**Kick-off: robot arm for turning cells**

A lathe builder sells turning cells to small machine shops. It wants one supplier for a six-axis industrial robot arm, delivered with whatever it stands on, its air and cable dress, and the gripping tool. Volume is 1,500 a year.

**The job**
- Payload is 20 kg, tool included, centred up to 120 mm in front of the flange. Reach is 1.65 m from the vertical axis to the wrist centre.
- Blanks are steel, 100 to 104 mm across and up to 3.5 kg. One visit to the chuck takes out the finished part and puts in the next. A blank must stay gripped if the air fails.
- The lathe opens at the top, so the tool hangs straight down into it. The chuck is 1.1 m above the floor and 1.4 m from the arm's vertical axis. The wrist must pass a gap of 250 mm.
- The arm swings through at least 320 degrees. A quarter turn at full load and reach takes 1 s at most.
- It returns to a point within 0.1 mm.

**Site**
- Floor space is 1.3 by 1.1 m. The delivered mass is 700 kg at most.
- Supply is 400 V, 3.4 kW, and air at 6 bar.
- There is coolant splash and chips: IP54.
- The tool flange is ISO 9409-1-40-4-M6, since customers fit their own tools. ISO 10218-1 applies. A trapped person must be freed with the drives dead.
- The customer's own fitter changes any motor on site within an hour.

**Money and means**
- Works cost is €16,000 at most, without the control cabinet.
- We are builders of gear units and machines. Tooling for any one part may cost no more than €25,000. Our fitters work with hand tools and bench presses.

The designer's answer:

### What the top-opening lathe asks of the arm

The gripper hangs 355 mm below the wrist centre, so the wrist works 1.455 m above the floor. I take an upper arm of 700 mm and a forearm of 795 mm set 115 mm above the elbow. Stretched, they span 700 + √(795² + 115²) = 1,503 mm. With the shoulder 150 mm ahead of the vertical axis, reach is 1,653 mm.

The worst holding case is the arm stretched level with 20 kg, 205 mm beyond the wrist centre. The worst blow is a runaway into a stop, taken as three times the drive's peak torque.

### Choices of layout

| Question | Taken | Rejected, and why |
|---|---|---|
| Height | Pedestal of 480 mm: the wrist reaches √(1,503² − 530²) + 150 = 1,557 mm at working height | On the floor: 1,263 mm, and about 100 mm more to the blank, short of 1.4 m |
| Stand | Welded tube frame | Concrete block of the same outline: 0.298 m³ × 2,400 = 715 kg, over the limit alone |
| Elbow drive | Motor and reducer at the elbow | Push rod from the shoulder: spares axis 2 about 100 N m, but adds sealed pivots among the chips |
| Wrist motors | In the elbow housing; those of axes 5 and 6 drive through two coaxial shafts | In the wrist: a 150 mm motor beside the joint won't fit a 250 mm gap |
| Stop of axis 1 | Sliding dog between two buffers | Fixed stop: a 50 mm lug and two 50 mm buffers at radius 148 take 58°, leaving 302° |

### Torque, axis by axis

Link masses are estimates. Axis 2 holds (20 × 1.71 + 5.5 × 1.50 + 19 × 1.26 + 41 × 0.75 + 39 × 0.33) × 9.81 = 1,080 N m. Two blanks and the tool load axis 5 with (7 × 0.355 + 6 × 0.31) × 9.81 = 43 N m.

| Axis | Holds, N m | Rated / peak, N m | Motor and ratio |
|---|---|---|---|
| 1 | – | 1,140 / 2,700 | 3.1 kW, 134.75 |
| 2 | 1,080 | 1,140 / 2,700 | 3.1 kW, 134.75 |
| 3 | 365 | 385 / 950 | 1.1 kW, 130.6 |
| 4 | 43 | 60 / 150 | 0.4 kW, 51.5 |
| 5 | 43 | 50 / 110 | 0.4 kW, 59.5 |
| 6 | 4 | 20 / 45 | 0.4 kW, 27.8 |

Axis 1 turns about 200 kg m², its motor's rotor included. At peak torque that is 13.5 rad/s², so a quarter turn at 180°/s takes 1.57/3.14 + 0.23 = 0.7 s. The run-up stores 0.5 × 200 × 3.14² = 990 J, which 3.4 kW delivers in 0.3 s, so the supply adds less than 0.1 s.

Axes 1 and 2 share motor, gears and reducer, and the wrist has one motor size. That is the cost aim at work: 3,000 equal main drives a year instead of two designs.

Lifting the full load at 180°/s takes 1,080 × 3.14 = 3.4 kW at the joint, the whole supply before losses. The controller must slow axis 2 there, and larger motors would gain nothing.

### Three hollow main joints

Each main joint has one spur pair and a hollow cycloidal reducer, whose own bearings carry the link. The bores of 52, 52 and 38 mm take the cables. On axis 2, twelve M12 screws at 60 kN and friction 0.12 hold 12 × 60 × 0.12 × 0.068 = 5.9 kN m, against a peak of 2.7. Steel rings spread their heads over the aluminium.

The stop post of axis 2 stands 172 mm from its axis and takes 8.1 kN m / 0.172 m = 47 kN. It is therefore 42CrMo4, with a spigot 45 mm thick set deep in the arm. A full-speed blow may be harder: at 180°/s the masses above store 0.5 × 128 × 3.14² = 630 J, which 8.1 kN m stops in 13 mm at the post, and the buffer is 10 mm thick. A thicker buffer or a stronger stop must be worked out before release.

### Getting three motions to a narrow wrist

Axis 4 uses two spur stages. Its last wheel is split: the halves are turned against each other until 0.01 mm of play is left, for repeatability.

Axes 5 and 6 run through a 25 mm tube and a 12 mm shaft inside it, then hypoid sets of 50 to 3. A self-locking worm would trap a person when the power is off. These have a lead angle of 13° and can be driven backwards once the brake is released. A mitre pair turns the flange.

The forearm's weakest section, 84 mm outside and 62 inside, would see 950 N m / 40,900 mm³ = 23 MPa at axis 3's peak, and 70 at three times that; A356-T6 yields at about 165.

### Castings without dies

A die for the lower arm would far exceed the tooling limit, so large shapes are sand-cast with cores. They get 2° of draft and 3 mm of stock on machined faces. Iron serves up to the shoulder; beyond it, aluminium spares axis 2.

| Pieces | Material | Process |
|---|---|---|
| Pedestal | S235 | Laser-cut plate and sawn tube, welded; top tapped afterwards |
| Base, collar, frame | Ductile iron | Sand-cast, milled |
| Lower arm, elbow housing, gear case, forearm, fork | A356-T6 | Sand-cast, machined |
| Arm and elbow covers | A356 | Sand-cast, faced |
| Spur gears, lay shaft | 16MnCr5 | Turned, hobbed, case-hardened, ground |
| Drive tube and shaft | Hardened shafting | Sawn, ends stepped and ground |
| Cross shaft, tool flange, stop cores | 42CrMo4 | Turned |
| Tilt and flange housings, stop dog | C45 | Turned or milled |
| Fingers, keepers, pressure rings | C45 | Laser-cut |
| Motor plate, wrist cover, tool plate and adapter, pusher guides, hood plate, hose rail, gland plate | 6061-T6 | Laser-cut or turned, then machined |
| Hood wrap and lids, bottom cover | DC01 | Laser-cut; hood wrap folded, hood welded |
| Valve box and shelf | 5052-H32 | Laser-cut, folded |
| Connector plate, cable shield, elbow stop | S235 | Laser-cut; milled |
| Pusher stars, zero plate | Stainless 304 | Laser-cut |
| Gaskets | NBR | Die-cut; the long arm gasket laser-cut |

Motors, reducers, hypoid and mitre gears, bearings, seals, grippers and valves are bought.

### Feet and gripping tool

The pedestal's feet step outward, so the anchors span 840 mm front to back. With the legs' own 420 mm, a blow of 8.1 kN m would pull 19 kN on a row of anchors; now it pulls 10.

Two three-jaw grippers sit back to back on one plate, so half a turn of axis 6 swaps part and blank. The jaws close from 108 to 96 mm. A check valve on each traps the closing air. Sprung stars push the blank home in the chuck.

### Cables and hoses

Motor and resolver cables rise through the hollow joints. A coil in the base leaves 1.1 m free for axis 1. Air and valve supply run outside in a 48 mm pack, where a fitter can replace it. Six buttons on the base release one brake each, from a supply that the stop circuit doesn't cut.

The brakes hold with margin: on axis 2, 16 × 134.75 = 2,160 N m against 1,080.

A button alone would let a level arm sink on whoever is under it. So the shafts of motors 1 to 3 have a 10 mm hexagon socket at the rear, behind a screw plug, and a ratchet with a 250 mm key, not in the model yet, comes with the arm. The key turns the motor against its closed brake, which holds the arm between strokes. Axis 2 takes 16 + 1,080 / 134.75 = 24 N m before losses, or 80 N on a 300 mm ratchet, and each turn lifts the wrist by 2π × 1,500 / 134.75 = 70 mm. Axis 3 takes 5 + 365 / 130.6 = 8 N m. The instructions show which way to turn. Afterwards the motor is changed, as its brake has slipped.

### Building it with bench presses

The lay shaft of axis 4 gets its wheel and ball bearing at the bench, before it enters the gear case. The pinions of motors 5 and 6 slide on by hand, which spares the motors' bearings. Two jobs need more than our fitters have: motor 4's pinion goes in chilled in liquid nitrogen, so the motor's maker must be asked to fit it, and the gears of the long shafts and of the hypoid pinions go on at 150 °C, which takes an oven. The order is pedestal, base with frame, lower arm, elbow, forearm unit, wrist, oil fittings, harness, covers and tool. Each motor sits on a spigot wider than its pinion, so the two come out together and the reducers stay in place.

### Check against the brief

| Target | Verdict |
|---|---|
| 20 kg, 1.65 m | Reach met: 1,653 mm. Payload to be tested: axes 2 and 3 have 5% in hand before hoses and cables. First their loads must be summed with these and the drawn pieces; above 1,140 or 385 N m, the links must get lighter or the drives stronger |
| Blanks, air failure | Size met. Check valves trap the closing air; how long it holds is to be tested |
| One-visit exchange | Two grippers, for finished parts still more than 96 mm across (the buyer must be asked; smaller ones need other fingers); the half turn of axis 6 with the hoses on is to be tested |
| Chuck at 1.1 m up, 1.4 m out | Met: the wrist reaches 1.56 m there |
| Wrist gap 250 mm | Met by the wrist itself, 220 mm over boss and cover; missed with the hose pack, whose slack hangs 288 mm off the middle behind it: from the boss on the other side, 114 + 288 + 48 / 2 = 426 mm. The pack must run behind the fork, in line with the forearm; whether its slack then serves axes 4 to 6 is to be tested |
| Swing 320° | Joint: 360°; with the hose pack on, to be tested |
| Quarter turn in 1 s | Met by calculation: 0.8 s within the supply's limit |
| 0.1 mm | Missed if the load on axis 5 changes sides: the play of its two spur pairs moves the hanging gripper by (0.1 / 47 + 0.1 / 30) / 16.7 × 355 = 0.12 mm, and 0.02 mm of play along its hypoid pinion by 0.02 / 27.9 × 355 = 0.25 mm. The spur pairs need split gears like axis 4's, and the hypoid set at most a quarter of its play; then to be tested |
| Floor space | Met: 1,160 × 980 mm over the feet and the hose pack's end on the floor |
| 700 kg | Met: 545 kg planned; adding up the pieces gives about 592 |
| 400 V, 3.4 kW | To be tested over a cycle |
| IP54, ISO 10218-1 | IP54 missed at the valve box: its folded corners are 3.5 mm open, its lid has no seal, and its two grommets leave holes of 21 mm for the lines and the exhaust. Corners, lid and line entry must be sealed and the exhaust led out through a splash-proof silencer, or the valves be IP54 themselves. The rest is to be tested |
| Flange | Met: four M6 and a 6 mm pin hole on a 40 mm circle, spigot 50, bore 25 |
| Release with drives dead | A button for each brake; the force to push the arm by hand is to be tested. Under a level arm the button alone would let axis 2 sink with 1,080 / 1.5 = 720 N at the wrist. There a key raises axes 2 and 3 against their closed brakes, with 24 and 8 N m; how long that takes, with the hood or the elbow's side cover to come off first, is to be tested |
| Motor change in an hour | To be tested. Motors 2 to 5 take their brakes out with them, and whatever hangs on that axis would fall: it is slung or propped first, in the pose where it stopped, and the fitter's instructions say so |
| €16,000 | Not costed; served by shared drives, sand castings and no encoders on the outputs. The pieces must be priced before release |
| €25,000 tooling a part | Not shown: the foundry must quote patterns and core boxes |

Weak spots:
- Axes 2 and 3 have only 5% in hand at full stretch, before the weight of hoses and cables.
- Without output encoders, wear in the gears shows at the tool.
- The pedestal ends axis 2 at about 140° of its 155°, motor 1 can stop the forearm before axis 3 ends, and the hose pack limits axes 4 and 6.
- The foundry must certify the T6 temper, and the first castings should be cut open to look for voids.
- Stop buffers are renewed after a crash at speed.

The model that follows doesn't yet have the changes asked for above to the hose pack, the gears of axis 5, the valve box and the stop of axis 2, nor the key for motors 1 to 3, and this holds up its release.

design.py (build123d, millimetres) builds the pieces and their assembly, and ends with product, the parts list, where each made piece names the folder of its shop programs. Part 1 of 5:

FILE: design.py
"""Six-axis industrial robot arm, 20 kg at 1.65 m, on its pedestal, with hose pack and double gripper."""

import functools
from collections import defaultdict, namedtuple
from math import acos, asin, atan2, cos, degrees, hypot, pi, radians, sin, sqrt, tan
from types import SimpleNamespace as Sizes

from build123d import *


def polar(radius, angle, centre=(0, 0)):
    return centre[0] + radius * cos(radians(angle)), centre[1] + radius * sin(radians(angle))


def ring(d, count, start=0, centre=(0, 0)):
    """Points on a bolt circle."""
    return [polar(d / 2, start + 360 * k / count, centre) for k in range(count)]


def corners(a, b, centre=(0, 0)):
    """The corners of a rectangle, a by b."""
    return [(centre[0] + i * a / 2, centre[1] + j * b / 2) for i, j in ((1, 1), (-1, 1), (-1, -1), (1, -1))]


# ---------------------------------------------------------------- axes
SHOULDER_UP = 445
SHOULDER_OUT = 150
ARM_LENGTH = 700
ELBOW_UP = 115
FOREARM_LENGTH = 795
FLANGE_OUT = 85
AXIS_2 = (-SHOULDER_OUT, SHOULDER_UP)
RANGES = [(-180, 180), (-95, 155), (-245, 75), (-400, 400), (-120, 120), (-400, 400)]
POSE = (0, 0, 0, 0, 90, 0)
RATINGS = {1: (1140, 2700, 180), 2: (1140, 2700, 180), 3: (385, 950, 185), 4: (60, 150, 385), 5: (50, 110, 400), 6: (20, 45, 500)}  # N m rated and peak from motor and gearing, degrees a second
CENTRE = [(0, 0)]

# ---------------------------------------------------------------- shop sizes
DRAFT = 2
STOCK = 3  # on cast faces that are machined
LEAD = 0.5  # lead-in chamfers
SLIP = 0.04  # a spigot's play, taken off the spigot
PRESS = 0.02  # interference of gears and bearing rings
SNUG = 0.01  # that of the small ball bearings, which must keep their play, and of the small gears that are shrunk on
SHIM = 0.5  # chosen from 0.2 to 0.8 at assembly, to set a bearing's preload or a hypoid mesh
SQUEEZE = 0.15  # of a flat gasket's thickness
RUN = 0.1  # between the fixed and the moving part of a bought unit
PITCH = {3: 0.5, 4: 0.7, 5: 0.8, 6: 1, 8: 1.25, 10: 1.5, 12: 1.75, 16: 2}
FINE = {10: 1, 12: 0.75, 16: 1.5}  # pitch of oil plugs (DIN 906), buttons and cable glands (EN 60423)
CLEAR = {3: 3.4, 4: 4.5, 5: 5.5, 6: 6.6, 8: 9, 10: 11, 12: 13.5, 16: 18}
HEAD = {3: (5.5, 2.5), 4: (7, 3), 5: (8.5, 4), 6: (10, 5), 8: (13, 6), 10: (16, 8), 12: (18, 10), 16: (24, 14)}  # ISO 4762: head, key
DRILL_POINT = 140
MARK = Sizes(d=3, deep=0.6)  # the dimples that are lined up to set an axis to its zero

# ---------------------------------------------------------------- drives
Gear = namedtuple("Gear", "module teeth start end")
BACKLASH = 0.04  # of the module, on each spur gear
FLANK_GRADE = 5  # ISO 1328: all spur flanks are ground after hardening, located by the ground bore or journals; their stock of 0.1 is left out of the hobbing
LARGE_MOTOR = Sizes(square=120, length=235, flange=12, pilot=110, circle=130, screw=8, shaft=22, shoulder=7, reach=58, key=6, end_screw=8)
MEDIUM_MOTOR = Sizes(square=90, length=168, flange=10, pilot=80, circle=100, screw=6, shaft=16, shoulder=7, reach=58, key=5, end_screw=6)
SMALL_MOTOR = Sizes(square=60, length=150, flange=8, pilot=50, circle=70, screw=5, shaft=12, shoulder=18, reach=43, key=4, end_screw=0)
PLUG_IN = Sizes(d=10, deep=20, reach=12)  # the short, bored shaft of motor 4; its pinion goes in chilled in liquid nitrogen, which spares the bearings
MOTOR_PILOT = 6
RELEASE = Sizes(key=10, deep=12, d=16, length=6)  # a socket in the rear shaft end of motors 1 to 3, and its plug: a key raises the arm against the closed brake
KEY_OUT = {3: 1.2, 4: 1.5, 5: 2, 6: 2.5}  # DIN 6885: how far a key stands out of its shaft
KEY = Sizes(w=4, small=3, length=16, room=0.3)
O_RING = Sizes(cord=2, deep=1.6, wide=2.7)
THIN_O_RING = Sizes(cord=1.5, deep=1.15, wide=2)
# Along a main joint, from the reducer's output face toward its motor; only the floor is measured the other way
STACK = Sizes(recess=3, floor=18, sleeve=150, web=8, seal=182, tube=195, motor=230)
MAIN = Sizes(case=208, flange=250, under=36, seat=58, length=72, case_circle=230, case_screw=10, carrier=170, out_circle=136, out_screw=12, sleeve=96,
             wheel_circle=80, tube=60, bore=52, seal=(60, 80, 8), ratio=36.75, wheel=Gear(1.5, 110, 0, 20), pinion=Gear(1.5, 30, 0, 24), hub=38, motor=LARGE_MOTOR)
ELBOW = Sizes(case=150, flange=184, under=28, seat=48, length=62, case_circle=167, case_screw=8, carrier=120, out_circle=92, out_screw=10, sleeve=76,
              wheel_circle=61, tube=45, bore=38, seal=(45, 62, 8), ratio=36.57, wheel=Gear(1.25, 100, 0, 20), pinion=Gear(1.25, 28, 0, 24), hub=30, motor=MEDIUM_MOTOR)
for joint in (MAIN, ELBOW):
    joint.apart = joint.wheel.module * (joint.wheel.teeth + joint.pinion.teeth) / 2
    joint.case_bolts = ring(joint.case_circle, 16, 360 / 32)
    joint.out_bolts = ring(joint.out_circle, 12, 15)
    joint.wheel_bolts = ring(joint.wheel_circle, 6)
    joint.dowel = (joint.out_circle + joint.tube) / 4
OUTPUT_X = -188  # the output faces of axes 2 and 3
OUTPUT_Z = 110  # that of axis 1
DOWEL = Sizes(d=6, length=16, deep=9, slot=10)
LONG_DOWEL = Sizes(d=6, length=30)
LARGE_DOWEL = Sizes(d=10, length=30, deep=16, slot=14, tight=9.97)  # tight: the stock reamer for the end that is pressed in

# ---------------------------------------------------------------- pedestal
PEDESTAL = Sizes(height=480, plate=20, half=420, front=-400, waist=190, back=365, back_half=290)
LEG = Sizes(square=160, wall=5, x=335, front=-315, back=105)
RAIL = Sizes(square=120, wall=4, drops=(80, 322))
GUSSET = Sizes(thick=15, high=330, out=150, land=15)
FOOT = Sizes(square=340, thick=15, shift=75, anchor=135)

# ---------------------------------------------------------------- base and collar
BASE = Sizes(r=316, skirt=100, edge=36, seat_r=222, seat=132, bore=360, wall=7, ring=24, lift=1)
RIB = Sizes(angles=(40, 60, 80), wide=14, inner=215, outer=292, top=130)
LUG = Sizes(angles=(0, 115, -115), tips=(345, 372, 372), bolts=(296, 320, 320), wide=160, cheek=16, top=150, crest=288, pocket=248, foot=34, spot=36)
BAY = Sizes(wide=510, front=185, back=350, top=144, window=(360, 86), corner=12, middle=68, rim=16)  # the connector bay
BAY_SCREWS = [at for apart in (390, 130) for at in corners(apart, 108, (0, BAY.middle))]
BOTTOM = Sizes(d=458, thick=2, gasket=2, seat=10, opening=424, ring=24, screws=ring(442, 12, 15))  # the cover that closes the base from below
BASE_BOLTS = [polar(r, a - 90) for r, a in zip(LUG.bolts, LUG.angles)]
BASE_DOWELS = [polar(LUG.bolts[k] + 32, LUG.angles[k] - 90) for k in (1, 2)]
BASE_WASHER = (17, 30, 3)
PRY = Sizes(places=[(x, -LUG.tips[0]) for x in (-30, 30)], size=(16, 20, 4), high=8, hole=(-322, 14))  # notches and a hole in the front foot
BASE_BUFFER = Sizes(at=(-24, 122), y=-250.8, d=40, length=42, edge=5, stud=8, stud_length=14)
COLLAR = Sizes(d=430, top=148, lip_d=368, lip=165, dish=270, spigot=BASE.bore - 0.2, seat=142, bolts=ring(406, 16, 360 / 32), pointer=(0, -203))
# The stop of axis 1: a lug under the frame pushes a dog along a greased track in the collar, until one of its two buffers meets the track's end
TRACK = Sizes(inner=127, outer=171, bottom=78, floor=100, top=138, corner=9, wall=7, boss=76, swing=29.5)
DOG = Sizes(play=0.5, high=58, angle=28, lug_foot=143)
STOP_BUFFER = Sizes(d=40, length=50, edge=8, stud=8, stud_length=14, r=148, z=20.5)  # the lug is as wide as this is long, and stands over it
PANEL = Sizes(size=(414, 128), thick=5, gasket=1.5, power=(-82, 0), signal=(-28, 0), power_d=36, signal_d=24, battery=(12, 0), board=(102, 0), standoff=12)
BUTTON = Sizes(d=12, head=14, cap=9, depth=18, tab=5, tabs=(-2.5, 2.5), places=[(x, y) for x in (-132, -158) for y in (-26, 0, 26)])  # one for each brake
EARTH = Sizes(plate=(-54, 32), base=(0, 203), arm=(34, 120), thick=0.8, reach=18)
BOARD = Sizes(size=(130, 76), thick=1.6, holes=corners(120, 66), hole=3.2, plugs={"J1": (-44, -27), "J8": (-20, -27)} | {f"J{k + 2}": (20 * k - 50, 23) for k in range(6)})

# ---------------------------------------------------------------- frame and hood
FRAME = Sizes(r=190, shoulder=245, crown_r=105, crown=296, drum=144, back=40, wall=8, face_wall=18, ring=28, boss=104)
FRAME.bottom, FRAME.top = OUTPUT_Z + MAIN.seat, OUTPUT_Z + STACK.motor
FRAME.left, FRAME.right = OUTPUT_X + MAIN.seat, OUTPUT_X + STACK.motor
MOTOR_1 = (0, MAIN.apart)
MOTOR_2 = (MAIN.apart - SHOULDER_OUT, SHOULDER_UP)
DUCT = Sizes(size=(62, 70), centre=(-1, 343), r=20, left=-32)
LEDGE = Sizes(x=-162, front=-131, top=312, rear_top=468)  # the two stops of axis 2
SCOOP = Sizes(x=-58, back=-134)  # under the drum the tower is cut back to a gusset
SYNC = Sizes(at=(14, 218), front=-200, size=(84, 18), thick=4, screws=[(-28, 0), (28, 0)])
DRAIN = Sizes(at=(-20, 228), x=192)
OIL_FLOOR = 304  # parts the oil of axis 2 from that of axis 1
OIL_GAUGE = Sizes(at=(14, 266), y=-215, size=(22, 36), thick=5, seat=40)  # at the middle of the teeth of axis 1
UPPER_GAUGE = Sizes(at=(-88, SHOULDER_UP - 13), y=34)
UPPER_PLUG = Sizes(at=(-94, OIL_FLOOR + 10), y=41)
SEALING_RING = (16.2, 22, 1.5)  # DIN 7603 A, under every fitting with a parallel thread
PORT_STUD = 12  # DIN 3852
MAGNET_PLUG = Sizes(at=(-78, 204), x=-181)
FILLER = Sizes(at=(-30, -SHOULDER_OUT), z=SHOULDER_UP + FRAME.drum + 4, seat=32)
LOWER_FILLER = Sizes(at=(100, 78), z=300)
FRAME_CLIP = Sizes(at=(70, 216), x=-192)
HOOD = Sizes(front=-270, back=26, bottom=314, top=590, end=474, corner=62, sheet=1.5, radius=3, flange=18, plate=10, gasket=2)
HOOD.start = FRAME.right + HOOD.plate + HOOD.gasket * (1 - SQUEEZE)
HOOD_SCREWS = [(y, z) for y in (HOOD.front - 10, HOOD.back + 10) for z in (340, 452, 564)]
HOOD_PLATE = Sizes(bottom=306, top=602, grommet=(-14, 563), hole=40)
HOOD_PLATE_SCREWS = [polar(118, a, AXIS_2) for a in (70, 135, 215, 255)]
TRUNK = Sizes(d=44, low=38, high=(-4, 346), bend=52, leaves=150, coil=178)  # the bundle of cables through axis 1
BASE_CLAMP = Sizes(y=-128, rise=OUTPUT_Z - STACK.floor - TRUNK.low, bore=TRUNK.d, screws=[(-36, 0), (36, 0)], foot=10)
FRAME_CLAMP = Sizes(thick=16, screws=[(-52, -14), (-52, 14)])

# ---------------------------------------------------------------- lower arm
ARM = Sizes(low_r=112, top_r=82, seam=-252, rim=16, inner=-198, belly=-146, belly_fall=4.5, wall=13, belly_ends=(270, 476), hole=(-212, 93), hole_y=-104.5)
ARM.hub, ARM.parting = OUTPUT_X + STACK.recess, ARM.seam - STOCK
ARM_WINDOWS = [(0, 250), (0, 480)]
ARM_COVER = Sizes(side=(22, 42), high=66, crown=(60, 44), wall=5, seat=14, pocket=18, gasket=1, dimples=[(-28, 80), (-28, 154)])
ARM_NOTCHES = [(72, -30, 30, 28), (48, 702, 764, 46)]  # in both bevels of the cover: y, from and to z, floor over the seam
PRESSURE_RING = Sizes(wide=23, thick=5)
ARM_COVER_SCREWS = [(s * (ARM.low_r - 30 - (ARM.low_r - ARM.top_r) * z / ARM_LENGTH), z) for z in (55, 205, 415, 645) for s in (-1, 1)]
BUFFER = Sizes(d=50, length=42, core=30, spigot=36, collar=6, seat=30)
POST = Sizes(d=45, spigot=58, collar=52, boss=68)  # the core of the buffer of axis 2
HARNESS_CLAMP = Sizes(places=(150, 570), rise=30, bore=23, screws=[(-25, 0), (25, 0)], foot=8)
BUFFERS = [polar(172, 90 + 22), polar(120, 90 + 135, (0, ARM_LENGTH))]
BUFFER_SEATS = (ARM.hub, ARM.hub - BUFFER.collar)  # the elbow's stop passes over the sleeve's collar
BUMPER = Sizes(size=(76, 56), thick=12, at=(-230, 210), y=-108)
HOSE_RAIL = Sizes(y=110, thick=6, screws=[(-222, 250), (-222, 450)], x=-352, holders=(295, 530), clip=(-340, 145))
HOSE = 48
HOSE_CROSSING = ((-60, -45, 286), (5, 1, 1.8))  # place and heading of the pack over the elbow
TIE = Sizes(d=4, inset=5)
HOLDER = Sizes(square=60, wide=24, hole=6, screws=[(-22, 0), (22, 0)])
CLIP = Sizes(size=(44, 26), high=24, cable=10, apart=22)

# ---------------------------------------------------------------- elbow, from axis 3
HOUSING = Sizes(half=122, front=-96, back=150, bottom=-108, top=233, wall=7, rim=14, boss=97, pad_x=-126)
HOUSING.left, HOUSING.right = OUTPUT_X + ELBOW.seat, -OUTPUT_X - ELBOW.seat
MOTOR_3 = (ELBOW.apart, 0)
ELBOW_COVER = Sizes(size=(216, 148), r=18, high=86, wall=4, flange=7, gasket=1, screws=(192, 124), window=(178, 134), corner=6, side=(40, -8), rear=(0, 146))
ELBOW_PLUG = (-100, 0)  # fills or drains, as axes 2 and 3 are turned
STOP = Sizes(angle=90 + 40, inner=94, outer=144, wide=26, high=44, seat=33, screws=(105, 133), dowel=119)
HOUSING_SPARES = [(100, -86), (56, -50)]  # screws that close the holes for a user's brackets
GLAND_PLATE = Sizes(size=(104, 54), thick=6, at=(-40, -54), screws=(86, 36), window=(62, 28), corner=12, r=8, gasket=1, glands=[(-16, 0), (16, 0)])
CASE = Sizes(bottom=-90, top=118, deep=92, room=76, root=90, nose=74, length=232, plate=15)  # the gear case of axis 4, from that axis
CASE_BOLTS = [(105, 98), (-105, 98), (-105, -70), (105, -70)]
CASE_DOWELS = [(-109, 72), (84, -78)]
PLATE_SCREWS, PLATE_SEAT = [(112, 76), (-88, 108), (-84, -80), (68, -80)], -8
CASE_SEAT, CASE_WASHER = 66, (10.5, 25, 4)
CASE_SPARES = Sizes(places=[(-103, 66), (-44, 104), (12, 104)], z=98, boss=22)  # bosses for a user's brackets
NOSE_BOSS = Sizes(at=(-14, -72), r=15, z=214)
CASE_PLUGS = [("+Y", CASE.top, (-66, 20)), ("-Y", CASE.bottom, (50, 20))]  # filler and drain
SHIELD = Sizes(thick=3, z=115, screws=[(-76, -74), (8, -106)], ties=[(-40, -148), (34, -148)], outline=[(-86, -62), (-86, -158), (60, -158), (60, -114), (18, -97), (-46, -94), (-76, -62)])
SHELF = Sizes(thick=6, radius=9, tilt=10, at=(112, 165), rise=174, leg=70, toe=16, left=14, wide=176, front=-92, back=190, screws=(0, 36), holder=(138, -74))
VALVE_BOX = Sizes(size=(98, 220), high=57, lid=14, sheet=1.5, radius=2, gap=0.5, centre=(63, 74), posts=[(0, -85), (0, 85)], hole=24, hole_at=(-70, 30), post=56.5)
VALVE_BOX.lid_size = [s + 2 * (VALVE_BOX.sheet + VALVE_BOX.gap) for s in VALVE_BOX.size]
VALVES = Sizes(size=(84, 110), high=38, screws=[(0, -46), (0, 46)])

# ---------------------------------------------------------------- forearm and wrist drives, forward from the motor plate
ROLL_PINION = Gear(0.7, 17, 1, 13)
LAY_WHEEL = Gear(0.7, 125, 0, 10)
LAY_PINION = Gear(1.25, 17, 40, 74)
ROLL_WHEEL = Gear(1.25, 119, 56, 73)
SPLIT_WHEEL = ROLL_WHEEL._replace(start=41, end=ROLL_WHEEL.start)
SPLIT = Sizes(hub=46, web=6, play=0.01)  # what is left of the backlash, once the two wheels are turned against each other
WRIST_GEAR = Gear(1.25, 60, 1, 11)  # the long shafts turn at 1400 rpm at most; the inner one would whirl at about 5000
WRIST_PINION = WRIST_GEAR._replace(teeth=36)  # it passes the motor's seat, so that a motor comes out with its pinion on
TILT_GEAR, TILT_PINION = WRIST_GEAR._replace(teeth=75), WRIST_GEAR._replace(teeth=21)
FRONT_GEAR = WRIST_GEAR._replace(teeth=48)  # one to one, from each long shaft to its hypoid pinion
GEAR_LENGTH = 25
GEAR_START = SMALL_MOTOR.shoulder - CASE.plate
WRIST_APART = WRIST_GEAR.module * (WRIST_GEAR.teeth + WRIST_PINION.teeth) / 2
SET_SCREW = (0, 18)
LAY_AT = polar(LAY_PINION.module * (LAY_PINION.teeth + ROLL_WHEEL.teeth) / 2, 48)
MOTOR_4 = polar(LAY_WHEEL.module * (LAY_WHEEL.teeth + ROLL_PINION.teeth) / 2, 174, LAY_AT)
MOTOR_5, MOTOR_6 = (-WRIST_APART, 0), polar(WRIST_APART, -6)  # the pinion of motor 6 passes under the lay wheel
SHAFT_D, TUBE_D, TUBE_BORE, THRUST, THRUST_D, END_FLOAT = 12, 25, 14, 1, 24, 0.2
FLOAT_SHIM = 1  # chosen from 0.3 to 1.7 by how far the shaft's shoulder stands out of its thrust washer, to set the end float
SHAFT_SEAT, TUBE_SEAT = 9, 22  # the stepped ends, for the gears
SMALL_LEAD = 0.3  # leaves their narrow shoulders a face
# bore, outside, width
ROLL_REAR, ROLL_FRONT, ROLL_SEAL = (80, 100, 10), (100, 125, 13), (110, 130, 12)
LAY_BEARING, TUBE_REAR, TUBE_FRONT, TUBE_SEAL, NEEDLE = (10, 26, 8), (25, 32, 16), (22, 44, 12), (25, 40, 7), (12, 16, 14)
LAY_NEEDLE, LAY_SHOULDER = (SHAFT_D, 16, 10), 17
LAY_FRONT = Sizes(play=0.5, sunk=0.2)  # the lay shaft floats by this play between its ball bearing and a thrust washer; the needle cup lies sunk behind that washer
LAY_FRONT.floor = CASE.room + LAY_FRONT.play + THRUST
LAY_FRONT.end = LAY_FRONT.floor + LAY_FRONT.sunk + LAY_NEEDLE[2]
PINION_BEARING, NOSE_BEARING = (17, 40, 13.25), (16, 22, 16)
TILT_TAPER, CROSS_TAPER, FLANGE_TAPER = (20, 47, 15.25), (30, 55, 17), (20, 42, 15)
TILT_SEAL, CHEEK_SEAL, FLANGE_SEAL = (85, 100, 9), (85, 105, 10), (28, 42, 7)

# ---------------------------------------------------------------- forearm and wrist
FORK = Sizes(r=68, half=98, edge=18, back=155, slot=27, slot_back=54, cover=72, mouth=107, lip=2, boss=(46, 114), wall_at=108, wall_front=72, nose_at=53, room=48, wall=7)
FORK_MARKS = [(-62, (36, 12)), (58, (14, 6))]  # the zero marks of axis 5, on the noses of both cheeks
FORK_POCKET = Sizes(at=(38, -38), size=(28, 12), floor=-53)  # low on the nose of the cover's cheek
FORK_DASH = Sizes(at=(107, 3), size=(30, 6), deep=1.5)  # cast into the other cheek
FOREARM = Sizes(root=71, waist=56, wall=8, flange=16, flare=46)
FOREARM.end = FOREARM_LENGTH + HOUSING.front - CASE.plate - FORK.back
FOREARM.bearing = FOREARM.end - TUBE_FRONT[2] + RUN  # the ring stands proud, to be nipped
TUBE_KEEPERS = ring(TUBE_FRONT[1] + 11, 3, 90)
FORK_SCREWS = corners(168, 100)
FORK_DOWELS = [(-50, 54), (20, -60)]
ROLL_BOLTS = ring(62, 8)
# Three starts at a lead angle of 13 degrees pass 72 to 81 % and don't lock themselves; axis 5 is geared 59.5 to 1 in all, axis 6 27.8 to 1
HYPOID = Sizes(teeth=50, starts=3, pitch=3.5, offset=20, pinion=14, addendum=0.9, dedendum=1.1, play=0.02, d=92, inner=62, web=70, back=76, bore=25, bolts=ring(38, 6),
               tip=24, mesh=33, heel=49, collar=(23, 3))
HYPOID.ratio, HYPOID.lead = HYPOID.teeth / HYPOID.starts, HYPOID.starts * HYPOID.pitch
HYPOID.x = sqrt(WRIST_APART**2 - HYPOID.offset**2)
PINIONS = [(HYPOID.x, -HYPOID.offset), (-HYPOID.x, -HYPOID.offset)]
KEEPER = Sizes(d=62, bore=34, thick=4, circle=50, turns=(25, -25))
KEEPERS = [screw for at, turn in zip(PINIONS, KEEPER.turns) for screw in ring(KEEPER.circle, 4, turn, at)]
TRUNNION = 83  # where the two outer taper bearings begin
MITRE = Sizes(module=3, teeth=16, face=11, thin=0.003, front=18, back=31.5, hub=34, d=49, stub=18, square=14, washer=(6.4, 22, 3))
CARTRIDGE = Sizes(start=26, seal=28.3, relief=45.5, flat=31, foot=40, size=(53, 60), d=49, pilot=50, spacer=3, end=73, screws=corners(41, 48))
WRIST_COVER = Sizes(d=130, rim=90, crown=106, bolts=ring(118, 7), scallop=(14, 2), plug=(-42.5, 0))  # the plug fills or drains, as axis 4 is turned
FLANGE = Sizes(d=50, thick=10, bore=25, bore_deep=5, bolts=ring(40, 4, 45), pin=(20, 0))  # ISO 9409-1-40-4-M6

# ---------------------------------------------------------------- tool
ADAPTER = Sizes(long=108, neck=54, thick=16, ear=8, tip=9, screws=[(x, 0) for x in (-45, -33, 33, 45)])  # narrow, to pass the fork at both ends of axis 5
TOOL = Sizes(wide=158, long=326, thick=15, eye=(108, 84), eye_down=68, grip_down=270)
HOSE_END = ((0, -TOOL.eye_down - 28, 48), (0, -1, 1))
GRIPPER = Sizes(d=104, high=52, bolts=ring(84, 3), bolt_seat=32, bore=60, track=28, jaw=16, pin=(19, 39), stroke=6, jaws=(30, 150, 270), ports=(35, 75, 115, 180), closing=75, port_z=14, fitting=12)
FINGER = Sizes(inner=22, outer=64, wide=16, thick=10, tip=10, high=44, screws=[(36, 0), (46, 0)])  # for work of 96 to 108 across
STAR = Sizes(r=92, wide=22, hub=26, thick=4, lift=36, travel=16, arms=(90, 210, 330), hole=62, rod=78, rod_length=40)  # its rods move with it, and lie outside the work
GUIDE = Sizes(inner=23, outer=87, wide=15, seat=10, screws=[(30, 0), (44, 0)])
GUIDE.top = STAR.lift - STAR.travel
GUIDE_SCREWS = [polar(r, angle) for angle in STAR.arms for r, _ in GUIDE.screws]
SPRING = Sizes(wire=0.7, outer=9, coils=8, free=34, fitted=STAR.lift - GUIDE.seat)


# ================================================================ outlines and bodies
def belt(*circles):
    """The outline round circles (x, y, r), given anticlockwise."""
    ways = [degrees(atan2(b[1] - a[1], b[0] - a[0]) - acos((a[2] - b[2]) / hypot(b[0] - a[0], b[1] - a[1]))) for a, b in zip(circles, circles[1:] + circles[:1])]
    with BuildSketch() as outline:
        with BuildLine():
            for k, (a, b) in enumerate(zip(circles, circles[1:] + circles[:1])):
                middle = ways[k - 1] + (ways[k] - ways[k - 1]) % 360 / 2
                ThreePointArc(*(polar(a[2], way, a) for way in (ways[k - 1], middle, ways[k])))
                Line(polar(a[2], ways[k], a), polar(b[2], ways[k], b))
        make_face()
    return outline.face()


def patch(x0, x1, y0, y1, r):
    """A rectangle with round corners."""
    return belt((x1 - r, y1 - r, r), (x0 + r, y1 - r, r), (x0 + r, y0 + r, r), (x1 - r, y0 + r, r))


def pad(size, r, centre=(0, 0)):
    return patch(centre[0] - size[0] / 2, centre[0] + size[0] / 2, centre[1] - size[1] / 2, centre[1] + size[1] / 2, r)


def disc(d, centre=(0, 0)):
    return Face(Wire.make_circle(d / 2, Plane((*centre, 0))))


def figure(points):
    """A closed outline through points (x, y), or (x, y, r) where the corner is round."""
    with BuildSketch() as outline:
        with BuildLine():
            Polyline(*(p[:2] for p in points), close=True)
        make_face()
        for p in points:
            if len(p) > 2:
                fillet(outline.vertices().sort_by_distance((*p[:2], 0))[0], p[2])
    return outline.face()


def arc_band(inner, outer, angle, beyond, r=0):
    """A piece of a ring about +y; its ends are parallel to the radii at that angle to both sides, and lie so far beyond them."""
    (a, b), (c, d) = ([polar(radius, 90 + side * (angle + degrees(asin(beyond / radius)))) for side in (-1, 1)] for radius in (inner, outer))
    with BuildSketch() as outline:
        with BuildLine():
            ThreePointArc(c, (0, outer), d)
            Line(d, b)
            ThreePointArc(b, (0, inner), a)
            Line(a, c)
        make_face()
        if r:
            fillet(outline.vertices(), r)
    return outline.face()


def prism(outline, start, end, plane=Plane.XY):
    with BuildPart() as body:
        extrude(plane.offset(start) * outline, end - start, dir=plane.z_dir)
    return body.part


def drafted(outline, up, down=0, edge=0, plane=Plane.XY):
    """An outline drawn to both sides of its parting plane, with draft and rounded edges."""
    with BuildPart() as body:
        for height, way in ((up, 1), (down, -1)):
            if height:
                half = extrude(outline, height, taper=DRAFT, mode=Mode.PRIVATE).solid()
                if edge:
                    half = half.fillet(edge, half.faces().sort_by(Axis.Z)[-1].edges())
                add(plane * (half if way > 0 else half.mirror(Plane.XY)))
    return body.part


def revolved(points, plane=Plane.XY):
    """A section (r, z) turned about the plane's normal."""
    with BuildPart() as body:
        revolve(plane * (Plane.XZ * figure(points)), Axis(plane.origin, plane.z_dir))
    return body.part


def blend(builder, radius):
    """Rounds the inside corners where the last feature meets the body."""
    fillet(builder.edges(Select.NEW), radius)


# A turned piece: its steps (d, from z, to z) outside, and those of its bore; a gap between two steps is a cone
Turned = namedtuple("Turned", "outside inside lead", defaults=[(), LEAD])


def section(piece):
    """The half section (r, z) of a turned piece, anticlockwise, with a lead-in on every outer corner."""
    low, high = piece.outside[0][1], piece.outside[-1][2]
    points = [(d / 2, z) for d, *ends in piece.outside for z in ends] + [(d / 2, z) for d, *ends in piece.inside or [(0, low, high)] for z in ends][::-1]
    broken = []
    for a, b, c in zip(points[-1:] + points, points, points[1:] + points[:1]):
        before, after = Vector(b) - Vector(a), Vector(c) - Vector(b)
        if b[0] and before.cross(after).Z > 0:
            size = min(piece.lead, before.length * 0.4, after.length * 0.4)
            broken += [tuple(Vector(b) - before.normalized() * size)[:2], tuple(Vector(b) + after.normalized() * size)[:2]]
        else:
            broken.append(b)
    return broken


def sleeve(bore, outside, start, end):
    return revolved(section(Turned([(outside, start, end)], [(bore, start, end)])))


# ================================================================ machined features
# kind: face (all that stands above the level, to that depth), step (the same inside an outline), seat (a fitting bore), bore, slot, sink (flat-bottomed), drill, ream, tap.
# side: the way that the face looks; points: in the piece's two other coordinates; size: a diameter, or two sides and a corner radius; turn: of a slot.
Cut = namedtuple("Cut", "kind side level points size depth fine turn", defaults=[False, 0])


def spot(side, level, point=(0, 0)):
    """A place on a face, with z out of the face."""
    k = "XYZ".index(side[1])
    origin = [*point[:k], level, *point[k:]]
    return Plane(origin, x_dir=(0, 1, 0) if k == 0 else (1, 0, 0), z_dir=[int(side[0] + "1") * (i == k) for i in range(3)]).location


def spots(side, level, points):
    return [spot(side, level, point) for point in points]


def pilot_hole(cut):
    """Diameter and full depth of the drill for a hole."""
    if cut.kind == "tap":
        pitch = (FINE if cut.fine else PITCH)[cut.size]
        return round(cut.size - pitch + 0.01, 1), cut.depth + 2 * pitch
    return (round(cut.size, 1) - 0.15, cut.depth + 1) if cut.kind == "ream" else (cut.size, cut.depth)


def cutter(cut):
    """What one feature takes away, about its own place."""
    if cut.kind in ("face", "step"):
        return prism(pad(cut.size[:2], cut.size[2]) if isinstance(cut.size, tuple) else disc(cut.size), 0, cut.depth + LEAD)
    if cut.kind == "slot":
        reach = (cut.size[0] - cut.size[1]) / 2
        return prism(belt(*((*at, cut.size[1] / 2) for at in ring(2 * reach, 2, cut.turn - 90))), -cut.depth, 0)
    r = cut.size / 2
    if cut.kind in ("bore", "sink"):
        return prism(disc(cut.size), -cut.depth, LEAD)
    mouth = [(r, -LEAD), (r + LEAD, 0), (0, 0)] if cut.kind in ("seat", "ream") else [(r, 0), (0, 0)]
    if cut.kind == "seat":
        return revolved([(0, -cut.depth), (r, -cut.depth), *mouth])
    d, deep = pilot_hole(cut)
    tip = [(0, -deep - d / 2 / tan(radians(DRILL_POINT / 2))), (d / 2, -deep)]
    return revolved(tip + {"drill": [], "ream": [(r, -deep)], "tap": [(d / 2, -cut.depth), (r, -cut.depth)]}[cut.kind] + mouth)


def machine(cuts):
    """Takes the features out of the piece that is being built, set-up by set-up."""
    for side in dict.fromkeys(cut.side for cut in cuts):
        tools = [(cut, cutter(cut)) for cut in cuts if cut.side == side]
        add([place * tool for cut, tool in tools for place in spots(side, cut.level, cut.points)], mode=Mode.SUBTRACT)


def motor_seat(motor, side, level, at, wall):
    return [Cut("seat", side, level, [at], motor.pilot, wall), Cut("tap", side, level, ring(motor.circle, 4, 45, at), motor.screw, 2 * motor.screw)]


def dowel_seats(side, level, hole, slot, dowel=DOWEL, deep=DOWEL.deep):
    """A reamed hole for one dowel, and for the other a slot that points at it."""
    line = (spot(side, level, slot).inverse() * spot(side, level, hole)).position
    return [Cut("ream", side, level, [hole], dowel.d, deep), Cut("slot", side, level, [slot], (dowel.slot, dowel.d), deep, turn=degrees(atan2(line.Y, line.X)) - 90)]


def zero_mark(side, level, at):
    return Cut("drill", side, level, [at], MARK.d, MARK.deep)


def case_seat(joint, side, level, at, wall):
    """Where a reducer's case and the seal of its centre tube sit."""
    seal = level - int(side[0] + "1") * (STACK.seal - joint.seat)
    return [Cut("seat", side, level, [at], joint.case, wall),
            Cut("tap", side, level, [(at[0] + u, at[1] + v) for u, v in joint.case_bolts], joint.case_screw, 2 * joint.case_screw + 1),
            Cut("step", side, seal, [at], joint.seal[1] + 8, STOCK),
            Cut("seat", side, seal, [at], joint.seal[1], joint.seal[2])]


def carrier_seat(joint, side, level, at):
    """Where a reducer's carrier is bolted on: recess, bolt circle, and a radial slot for its dowel."""
    return [Cut("seat", side, level + STACK.recess, [at], joint.carrier, STACK.recess),
            Cut("drill", side, level, [(at[0] + u, at[1] + v) for u, v in joint.out_bolts], CLEAR[joint.out_screw], STACK.floor + STOCK + 1),
            Cut("slot", side, level, [(at[0], at[1] + joint.dowel)], (DOWEL.slot, DOWEL.d), DOWEL.deep)]


# ================================================================ base
ACROSS = Plane.YZ  # outlines in y and z, drawn along x
FORWARD = Plane.XZ  # outlines in x and z, drawn toward -y


@functools.cache
def base_body():
    floor, parting = Plane.XY.offset(-STOCK), Plane.XY.offset(BASE.lift)
    with BuildPart() as body:
        add(revolved([(0, -STOCK), (BASE.r, -STOCK), (BASE.r - 4, BASE.skirt, BASE.edge), (BASE.seat_r + 4, BASE.seat - 6), (BASE.seat_r + 3, BASE.seat + 6), (0, BASE.seat + 6)]))
        add(drafted(patch(-BAY.wide / 2, BAY.wide / 2, BAY.front, BAY.back + 8, 28), BAY.top + STOCK, edge=12, plane=floor))
        add(prism(disc(900), -BAY.back - 20, -BAY.back, FORWARD), mode=Mode.SUBTRACT)  # the connector plate's face
        add(prism(disc(1000), -STOCK, BASE.lift), mode=Mode.SUBTRACT)  # it stands on its three feet alone
        rib = drafted(belt((0, -RIB.outer + RIB.wide / 2, RIB.wide / 2), (0, -RIB.inner, RIB.wide / 2)), RIB.top - BASE.skirt + 10, edge=3, plane=Plane.XY.offset(BASE.skirt - 10))
        add([Rot(0, 0, side * angle) * rib for angle in RIB.angles for side in (-1, 1)])
        for angle, tip in zip(LUG.angles, LUG.tips):  # three feet, each between two sloping cheeks
            sole = patch(-LUG.wide / 2, LUG.wide / 2, -tip, -BASE.seat_r + 8, 14)
            lug = drafted(sole, LUG.top - BASE.lift, edge=4, plane=parting) + drafted(sole, 0, BASE.lift + STOCK, plane=parting)
            slope = prism(figure([(-tip - 4, LUG.foot), (-LUG.crest, LUG.top + 1), (-tip - 4, LUG.top + 1)]), -LUG.wide, LUG.wide, ACROSS)
            half = LUG.wide / 2 - LUG.cheek
            pocket = drafted(patch(-half, half, -tip - 40, -LUG.pocket - 1, 14), 0, LUG.top - LUG.foot, 6, Plane.XY.offset(LUG.top + 2))
            add(Rot(0, 0, angle) * (lug - slope))
            add(Rot(0, 0, angle) * pocket, mode=Mode.SUBTRACT)
        add(revolved([(0, BASE.seat + STOCK), (BASE.seat_r - 2, BASE.seat + STOCK), (BASE.seat_r + 2, LUG.top + 1), (0, LUG.top + 1)]), mode=Mode.SUBTRACT)
    return body.part


@functools.cache
def base_room():
    under, r, floor, recess = BASE.seat - BASE.ring, BASE.r - BASE.wall, BASE.lift + BASE.wall, BOTTOM.d / 2 + 3
    with BuildPart() as room:
        add(revolved([(0, -2 * STOCK), (recess, -2 * STOCK), (recess, BOTTOM.seat - STOCK), (BOTTOM.opening / 2, BOTTOM.seat - STOCK), (BOTTOM.opening / 2, BOTTOM.ring, 2), (recess + 2, BOTTOM.ring, 4),
                      (recess + 8, floor, 4), (r, floor, 4), (r - 4, BASE.skirt - BASE.wall + 1, BASE.edge - BASE.wall), (BASE.seat_r - 4, BASE.seat - 5 - BASE.wall, 4), (BASE.seat_r - 6, under),
                      (BASE.bore / 2 - STOCK, under), (BASE.bore / 2 - STOCK - 1, BASE.seat + 2 * STOCK), (0, BASE.seat + 2 * STOCK)]))
        half = BAY.wide / 2 - BASE.wall
        add(drafted(patch(-half, half, recess + 2 * BASE.wall, BAY.back - BAY.rim + 4, 21), BAY.top - BASE.wall - floor, edge=6, plane=Plane.XY.offset(floor)))
        half = LUG.wide / 2 - LUG.cheek + BASE.wall + 1
        foot = drafted(patch(-half, half, -BASE.r - 20, -LUG.pocket + BAY.rim, 18), 0, LUG.top + 20, plane=Plane.XY.offset(LUG.top + 5))
        add([Rot(0, 0, angle) * foot for angle in LUG.angles], mode=Mode.SUBTRACT)
        add(prism(pad(BAY.window, BAY.corner, (0, BAY.middle)), -BAY.back - 12, -BASE.r, FORWARD))
    return room.part


SOLE_CUTS = [
    Cut("face", "-Z", 0, BASE_BOLTS, (280, 280, 1), STOCK),
    Cut("step", "-Z", BOTTOM.seat, CENTRE, BOTTOM.d + 3, STOCK),
    Cut("step", "-Z", PRY.high, PRY.places, PRY.size, PRY.high),
    *dowel_seats("-Z", 0, *BASE_DOWELS, LARGE_DOWEL, LARGE_DOWEL.deep),
    Cut("step", "+Z", LUG.foot, BASE_BOLTS, LUG.spot, 2),
    Cut("drill", "+Z", LUG.foot, BASE_BOLTS, CLEAR[16], LUG.foot + 0.5)]
BASE_CUTS = [
    Cut("step", "+Z", BASE.seat, CENTRE, COLLAR.d + 4, STOCK),
    Cut("seat", "+Z", BASE.seat, CENTRE, BASE.bore, BASE.ring + 1),
    Cut("tap", "+Z", BASE.seat, COLLAR.bolts, 10, 17),
    Cut("tap", "+Y", BAY.back, BAY_SCREWS, 6, 20),
    Cut("tap", "-Z", BASE.seat - BASE.ring, [EARTH.base], 5, 12),
    Cut("tap", "-Z", BOTTOM.seat, BOTTOM.screws, 5, 9.5),
    Cut("drill", "-X", -LUG.wide / 2, [PRY.hole], 8, 10),
    Cut("tap", "-Y", BASE_BUFFER.y, [BASE_BUFFER.at], BASE_BUFFER.stud, 24)]


def make_base():
    with BuildPart() as base:
        add(base_body())
        add(base_room(), mode=Mode.SUBTRACT)
        machine(SOLE_CUTS + BASE_CUTS)
    return base.part


def track_outline(inset=0):
    return arc_band(TRACK.inner + inset, TRACK.outer - inset, DOG.angle + TRACK.swing, STOP_BUFFER.length / 2 - inset, TRACK.corner - min(inset, STOCK))


def track_room():
    return prism(track_outline(STOCK), TRACK.floor + STOCK, BASE.seat + 8)


@functools.cache
def collar_body():
    """A dish that carries the first reducer and rests on the base by its rim."""
    under, floor, r = OUTPUT_Z - STACK.floor - STOCK, OUTPUT_Z + STACK.recess, COLLAR.dish / 2
    dish = revolved([(MAIN.bore / 2 + 3, under), (r - 20, under, 10), (r + 16, BASE.seat - 8, 8), (BASE.bore / 2 + STOCK, BASE.seat - 8), (BASE.bore / 2 + STOCK + 1, BASE.seat - STOCK),
                     (COLLAR.d / 2, BASE.seat - STOCK), (COLLAR.d / 2 - 1, COLLAR.top + 2, 3), (COLLAR.lip_d / 2 + 1, COLLAR.top + 2, 4), (COLLAR.lip_d / 2, COLLAR.lip, 3),
                     (COLLAR.lip_d / 2 - 9, COLLAR.lip, 3), (COLLAR.lip_d / 2 - 11, BASE.seat + 8, 6), (r + 8, BASE.seat + 8, 8), (r - 22, floor - 4, 6), (MAIN.carrier / 2 + 12, floor - 4, 3),
                     (MAIN.carrier / 2 + 8, floor + STOCK), (MAIN.bore / 2 + 4, floor + STOCK)])
    parting, outer = Plane.XY.offset(BASE.seat - STOCK), TRACK.outer + TRACK.wall
    trough = revolved([(r - 35, under + 1), (r - 22, TRACK.bottom, 6), (outer - 1, TRACK.bottom, 3), (outer, parting.origin.Z), (r + 2, parting.origin.Z)])
    with BuildPart() as body:
        add(dish)
        add(trough & drafted(figure([(0, 0), polar(300, 90 - TRACK.boss), (0, 400), polar(300, 90 + TRACK.boss)]), 0, parting.origin.Z - TRACK.bottom, plane=parting))
        add(track_room(), mode=Mode.SUBTRACT)
        add(trough & drafted(pad((26, 120), 6, (0, BASE_CLAMP.y)), 0, parting.origin.Z - under, plane=parting))  # a rib for the harness clamp
    return body.part


COLLAR_CUTS = [
    Cut("step", "+Z", OUTPUT_Z + STACK.recess, CENTRE, MAIN.case, STOCK),
    *carrier_seat(MAIN, "+Z", OUTPUT_Z, (0, 0)),
    Cut("step", "+Z", TRACK.top, CENTRE, 2 * TRACK.outer + 4, 12),
    Cut("ream", "+Z", COLLAR.top + 2, [COLLAR.pointer], DOWEL.d, DOWEL.deep),
    Cut("sink", "+Z", COLLAR.top + 2, COLLAR.bolts, 18, COLLAR.top + 2 - COLLAR.seat),
    Cut("drill", "+Z", COLLAR.seat, COLLAR.bolts, CLEAR[10], 14),
    Cut("step", "-Z", OUTPUT_Z - STACK.floor, CENTRE, MAIN.carrier + 10, STOCK),
    Cut("step", "-Z", OUTPUT_Z - STACK.floor, [(0, BASE_CLAMP.y)], (44, 120, 10), STOCK),
    Cut("tap", "-Z", OUTPUT_Z - STACK.floor, [(0, BASE_CLAMP.y + y) for y, _ in BASE_CLAMP.screws], 6, 12.5)]


def make_collar():
    with BuildPart() as collar:
        add(collar_body())
        add(prism(disc(COLLAR.d + 2) - disc(COLLAR.spigot), BASE.seat - 9, BASE.seat), mode=Mode.SUBTRACT)  # the rim's seat and the spigot
        chamfer([e for e in collar.edges().filter_by(GeomType.CIRCLE) if abs(2 * e.radius - BASE.bore) < 1 and e.arc_center.Z < BASE.seat - 1], LEAD)
        machine(COLLAR_CUTS)
        add(prism(track_outline(), TRACK.floor, TRACK.top), mode=Mode.SUBTRACT)
    return collar.part


# ================================================================ frame
def tower_outline(inset):
    return belt((*AXIS_2, FRAME.drum - inset), (-120, 235, 50 - inset), (FRAME.back - 40, 235, 40 - inset), (FRAME.back - 40, 362, 40 - inset), (-17, 488, 40 - inset))


def turret(grow):
    low, land = FRAME.bottom - STOCK, MAIN.flange / 2 + 2
    return Rot(0, 0, -90) * revolved([(0, low - 8), (land, low), (land + 2, FRAME.bottom + 1), (FRAME.r + grow, FRAME.bottom + 4.5),
                                      (FRAME.r + grow, FRAME.shoulder + grow, 40), (FRAME.crown_r, FRAME.crown + grow, 40), (0, FRAME.crown + 6 + grow)])


def scoop(grow):
    outline = patch(-330, SCOOP.back + grow, FRAME.bottom + 10, SHOULDER_UP - 25, 5) - disc(2 * (FRAME.drum - 3 - grow), AXIS_2)
    return drafted(outline.face(), SCOOP.x + grow - FRAME.left + 10, plane=ACROSS.offset(FRAME.left - 10))


def motor_stand(front, inset, top):
    return patch(front + inset, MOTOR_1[1] + LARGE_MOTOR.square / 2 + 10 - inset, FRAME.bottom + 30, top, 10)


def gauge_boss():
    """It flares toward its foot, which runs into the ledge."""
    front, foot, top = OIL_GAUGE.y - STOCK, SYNC.at[1] + 8, OIL_GAUGE.at[1] + 30
    side = figure([(-150, foot), (-150, top), (front, top), (front, foot + 18, 7), (SYNC.front + 6, foot)])
    return drafted(side, 40, 40, plane=ACROSS) & prism(figure([(-34, foot), (38, foot), (38, top), (-6, top), (-12, foot + 34, 60)]), 150, -front, FORWARD)


@functools.cache
def frame_body():
    half, lug = LARGE_MOTOR.square / 2 + 8, STOP_BUFFER.length / 2
    with BuildPart() as body:
        add(turret(0))
        add(drafted(tower_outline(0), FRAME.right + STOCK, -FRAME.left + STOCK, 7, ACROSS))
        blend(body, 14)
        add(scoop(0) - turret(0.5), mode=Mode.SUBTRACT)
        add(drafted(motor_stand(FRAME.back + 6, 0, FRAME.top + STOCK + 2), half, half, 6, ACROSS))
        blend(body, 6)
        stops = ACROSS.offset(FRAME.left + 20)
        add(drafted(patch(LEDGE.front, 24, 200, LEDGE.top, 10), 0, stops.origin.X - LEDGE.x, 5, stops))
        blend(body, 3)
        add(drafted(patch(-10, 30, LEDGE.rear_top - 54, LEDGE.rear_top + 3, 11), 30, -LEDGE.x, 4, ACROSS))
        add(drafted(patch(10, UPPER_GAUGE.y + 6, UPPER_GAUGE.at[1] - 17, UPPER_GAUGE.at[1] + 17, 6), FRAME.right - FRAME.face_wall + 6, 22 - UPPER_GAUGE.at[0], 3, ACROSS))  # on to the face wall, which feeds it in the mould
        add(drafted(patch(10, UPPER_PLUG.y + 3, FRAME.crown - 12, UPPER_PLUG.at[1] + 20, 5), 0, 18 - UPPER_PLUG.at[0], 3, ACROSS))
        add(drafted(pad((44, 60), 5, (LOWER_FILLER.at[1], LOWER_FILLER.z - 24)), LOWER_FILLER.at[0] + 21, 0, 3, ACROSS))
        add(drafted(pad((52, 30), 5, (FILLER.at[1], FILLER.z - 11)), 32, 118, 3, ACROSS))  # the pad along the drum's top
        add(drafted(patch(SYNC.front - 9, -150, SYNC.at[1] - 13, SYNC.at[1] + 13, 7), 64, 52, 4, ACROSS) & prism(disc(900), 0, -SYNC.front, FORWARD))  # the ledge for the zero mark
        blend(body, 5)
        add(gauge_boss())
        add(drafted(disc(46, DRAIN.at), DRAIN.x + STOCK - FRAME.crown_r, 0, 3, ACROSS.offset(FRAME.crown_r)))
        blend(body, 5)
        add(drafted(disc(40, FRAME_CLIP.at), 0, -FRAME_CLIP.x + STOCK - FRAME.crown_r, 3, ACROSS.offset(-FRAME.crown_r)))
        blend(body, 5)
        add(drafted(disc(34, MAGNET_PLUG.at), 0, 40, 2, ACROSS.offset(MAGNET_PLUG.x + 40)))
        add(prism(disc(2 * TRACK.outer - 2) - disc(2 * TRACK.outer - 32), TRACK.floor + DOG.high + 2, FRAME.bottom + 6))  # this rib keeps the stop dog down
        add(drafted(patch(4 - TRACK.outer, -TRACK.inner - 1, DOG.lug_foot, FRAME.bottom + 8, 3), lug, lug, plane=ACROSS))
    return body.part

@functools.cache
def frame_room():
    """An oil room for each gear stage, and a dry duct from the first axis to the hood"""
    wall, r, half = FRAME.wall, FRAME.r - FRAME.wall, LARGE_MOTOR.square / 2
    neck, land = MAIN.case / 2 - STOCK, MAIN.flange / 2 + 2
    with BuildPart() as room:
        add(drafted(tower_outline(wall), FRAME.right - FRAME.face_wall, -FRAME.left - wall + STOCK, 5, ACROSS) - scoop(wall))
        add(prism(disc(4 * FRAME.r), OIL_FLOOR - wall, OIL_FLOOR), mode=Mode.SUBTRACT)
        add(revolved([(0, FRAME.bottom + wall), (r, FRAME.bottom + wall + 4, 6), (r, FRAME.shoulder - 5, 32), (FRAME.crown_r - 2, FRAME.crown - wall, 32), (0, FRAME.crown - 2)]))
        add(drafted(motor_stand(FRAME.back + 6, wall, FRAME.top - FRAME.face_wall - 4), half, half, 4, ACROSS))
        add(prism(disc(2 * land), FRAME.bottom, FRAME.bottom + FRAME.ring), mode=Mode.SUBTRACT)  # rings for the case screws
        add(prism(disc(2 * FRAME.drum, AXIS_2), FRAME.left, FRAME.left + FRAME.ring, ACROSS), mode=Mode.SUBTRACT)
        add(prism(patch(-50, 50, -FRAME.r, -neck, 8), FRAME.bottom, FRAME.bottom + 20), mode=Mode.SUBTRACT)  # pads behind the stop lugs
        add(prism(patch(-30, FRAME.back, LEDGE.rear_top - 70, LEDGE.rear_top + 16, 8), FRAME.left, FRAME.left + 18, ACROSS), mode=Mode.SUBTRACT)
        add(prism(disc(FRAME.boss), OUTPUT_Z + STACK.seal - 2, DUCT.centre[1] - 24), mode=Mode.SUBTRACT)  # bosses for the seals
        add(prism(disc(FRAME.boss - 8, AXIS_2), OUTPUT_X + STACK.seal - 2, FRAME.right, ACROSS), mode=Mode.SUBTRACT)
        add([prism(disc(18, at), FRAME.right - FRAME.face_wall - 6, FRAME.right, ACROSS) for at in ring(LARGE_MOTOR.circle, 4, 45, MOTOR_2)], mode=Mode.SUBTRACT)  # the motor's screws stay blind
        add(prism(pad([s + 2 * wall + 2 for s in DUCT.size], DUCT.r + wall, DUCT.centre), DUCT.left - wall - 4, FRAME.right, ACROSS), mode=Mode.SUBTRACT)
        add(prism(pad(DUCT.size, DUCT.r, DUCT.centre), DUCT.left - 4, FRAME.right + 2 * STOCK, ACROSS))
        add(prism(disc(MAIN.tube + 8), FRAME.shoulder, DUCT.centre[1] - 27))
        add(prism(disc(MAIN.tube + 8, AXIS_2), FRAME.left, FRAME.right + 2 * STOCK, ACROSS))
        add(prism(disc(2 * neck), FRAME.bottom - 14, FRAME.bottom + FRAME.ring + 1))
        add(prism(disc(2 * neck, AXIS_2), FRAME.left - 2 * STOCK, FRAME.left + FRAME.ring + 1, ACROSS))
        add(prism(disc(LARGE_MOTOR.pilot - 2 * STOCK, MOTOR_1), FRAME.crown, FRAME.top + 3 * STOCK))
        add(prism(disc(LARGE_MOTOR.pilot - 2 * STOCK, MOTOR_2), 0, FRAME.right + 2 * STOCK, ACROSS))
    return room.part


def oil_port(side, level, at, seat, deep):
    """A spot face for the sealing ring, square to its thread."""
    return [Cut("sink", side, level + (5 if side[0] == "+" else -5), [at], seat, 5), Cut("tap", side, level, [at], 16, deep, fine=True)]


FRAME_CUTS = [
    Cut("step", "-Z", FRAME.bottom, CENTRE, MAIN.flange + 5, 2 * STOCK),
    *case_seat(MAIN, "-Z", FRAME.bottom, (0, 0), 16),
    Cut("step", "+Z", FRAME.top, [(0, MOTOR_1[1] + 19)], (170, LARGE_MOTOR.square + 40, 10), STOCK + 3),
    *motor_seat(LARGE_MOTOR, "+Z", FRAME.top, MOTOR_1, MOTOR_PILOT + 2),
    Cut("step", "-X", FRAME.left, [AXIS_2], MAIN.flange + 6, STOCK),
    *case_seat(MAIN, "-X", FRAME.left, AXIS_2, 16),
    Cut("sink", "-X", FRAME_CLIP.x - STOCK, [FRAME_CLIP.at], 44, STOCK),
    Cut("tap", "-X", FRAME_CLIP.x, [FRAME_CLIP.at], 6, 13),
    Cut("step", "+X", FRAME.right, [(-135, 465)], (360, 320, 10), 2 * STOCK),
    *motor_seat(LARGE_MOTOR, "+X", FRAME.right, MOTOR_2, MOTOR_PILOT + 2),
    Cut("tap", "+X", FRAME.right, HOOD_PLATE_SCREWS, 8, 12),
    Cut("sink", "+X", DRAIN.x + STOCK, [DRAIN.at], 44, STOCK),
    Cut("tap", "+X", DRAIN.x, [DRAIN.at], 16, 24, fine=True),
    *oil_port("+Z", FILLER.z, FILLER.at, FILLER.seat, 18),
    *oil_port("+Z", LOWER_FILLER.z, LOWER_FILLER.at, FILLER.seat, 34),
    *oil_port("-Y", OIL_GAUGE.y, OIL_GAUGE.at, OIL_GAUGE.seat, 36),
    *oil_port("+Y", UPPER_GAUGE.y, UPPER_GAUGE.at, OIL_GAUGE.seat, 22),
    Cut("tap", "+Y", UPPER_PLUG.y, [UPPER_PLUG.at], 16, 18, fine=True),
    Cut("tap", "-Y", SYNC.front, [(SYNC.at[0] + x, SYNC.at[1]) for x, _ in SYNC.screws], 4, 8),
    Cut("tap", "-X", MAGNET_PLUG.x, [MAGNET_PLUG.at], 16, 24, fine=True)]


def make_frame():
    with BuildPart() as frame:
        add(frame_body())
        add(frame_room(), mode=Mode.SUBTRACT)
        machine(FRAME_CUTS)
    return frame.part


# ================================================================ lower arm
def arm_outline(inset=0):
    return belt((0, 0, ARM.low_r - inset), (0, ARM_LENGTH, ARM.top_r - inset))


def arm_belly(inset):
    """The swelling on the arm's inner side, between the two joints; it tapers toward the elbow."""
    low, high = ARM.belly_ends
    with BuildPart() as belly:
        loft([ACROSS.offset(x - inset * last) * belt((0, low, r - inset), (0, high, r - 8 - inset)) for x, r, last in ((ARM.inner - 16, 94, 0), (ARM.inner + 22, 76, 0.4), (ARM.belly, 42, 1))])
        split(bisect_by=Plane((ARM.belly - inset - 1, 0, low - 42), z_dir=(1, 0, tan(radians(ARM.belly_fall)))), keep=Keep.BOTTOM)
    return belly.part


@functools.cache
def arm_body():
    parting = ACROSS.offset(ARM.parting)
    with BuildPart() as body:
        add(drafted(arm_outline(3), ARM.inner - ARM.parting, 0, 6, parting))
        add(drafted(arm_outline(), ARM.rim + STOCK, 0, 2, parting))  # the rim under the cover
        blend(body, 8)
        add(arm_belly(0))
        blend(body, 6)
        for d, at, face in ((MAIN.carrier + 30, (0, 0), ARM.hub), (ELBOW.carrier + 20, (0, ARM_LENGTH), ARM.hub), (BUFFER.d + 4, BUFFERS[1], BUFFER_SEATS[1])):
            add(drafted(disc(d, at), face + STOCK - ARM.parting, 0, 2, parting))
            blend(body, 6)
        add(drafted(belt((*BUFFERS[0], POST.boss / 2 + 2), (0, 0, MAIN.carrier / 3)), ARM.hub + STOCK - ARM.parting, 0, 2, parting))  # a web ties the stop post's boss to the hub
        add(drafted(patch(BUMPER.y - STOCK - 1, 0, BUMPER.at[1] - 30, BUMPER.at[1] + 30, 6), 50, 0, 3, parting))
        blend(body, 4)
        for x, z in HOSE_RAIL.screws:
            add(drafted(patch(0, HOSE_RAIL.y + STOCK + 1, z - 18, z + 18, 6), 49, 0, 3, parting))
            blend(body, 4)
        for z, r in ((0, ARM.low_r), (ARM_LENGTH, ARM.top_r)):  # zero marks, which line up with the groove in each reducer's case
            add(drafted(belt((r - 20, z, 5), (r - 3, z, 5)), ARM.hub - 1 - ARM.parting, plane=parting))
    return body.part


@functools.cache
def arm_room():
    floor, outside = OUTPUT_X - STACK.floor - STOCK, ARM.seam - 2 * STOCK
    with BuildPart() as room:
        add(drafted(belt((0, 185, 88), (0, ARM_LENGTH - 142, 72)), 12, 14, 6, ACROSS.offset(ARM.seam + ARM.wall + 15)))
        add(arm_belly(ARM.wall))
        add([prism(disc(24, at), outside, ARM.belly, ACROSS) for at in ARM_COVER_SCREWS[2:6]], mode=Mode.SUBTRACT)
        add(prism(disc(POST.boss + 4, BUFFERS[0]), outside, ARM.belly, ACROSS), mode=Mode.SUBTRACT)
        add([prism(disc(70, at), outside, ARM.seam + 22, ACROSS) for at in ARM_WINDOWS])
    return room.part


@functools.cache
def arm_pockets():
    """Room for the screw heads and the cables at both hubs"""
    outside = ACROSS.offset(ARM.seam - 2 * STOCK)
    with BuildPart() as pockets:
        for joint, at in ((MAIN, (0, 0)), (ELBOW, (0, ARM_LENGTH))):
            add(drafted(disc(joint.out_circle + 40, at), OUTPUT_X - STACK.floor - 2 - outside.origin.X, 0, 5, outside))
            add(drafted(disc(joint.bore + 10, at), ARM.hub + 2 * STOCK - outside.origin.X, 0, 0, outside))
    return pockets.part


def sleeve_seat(at, face):
    deep = BUFFER.spigot + 0.5
    return [Cut("step", "+X", face, [at], BUFFER.d + 8, STOCK), Cut("bore", "+X", face, [at], BUFFER.core, deep), Cut("tap", "+X", face - deep, [at], 10, 16.5)]
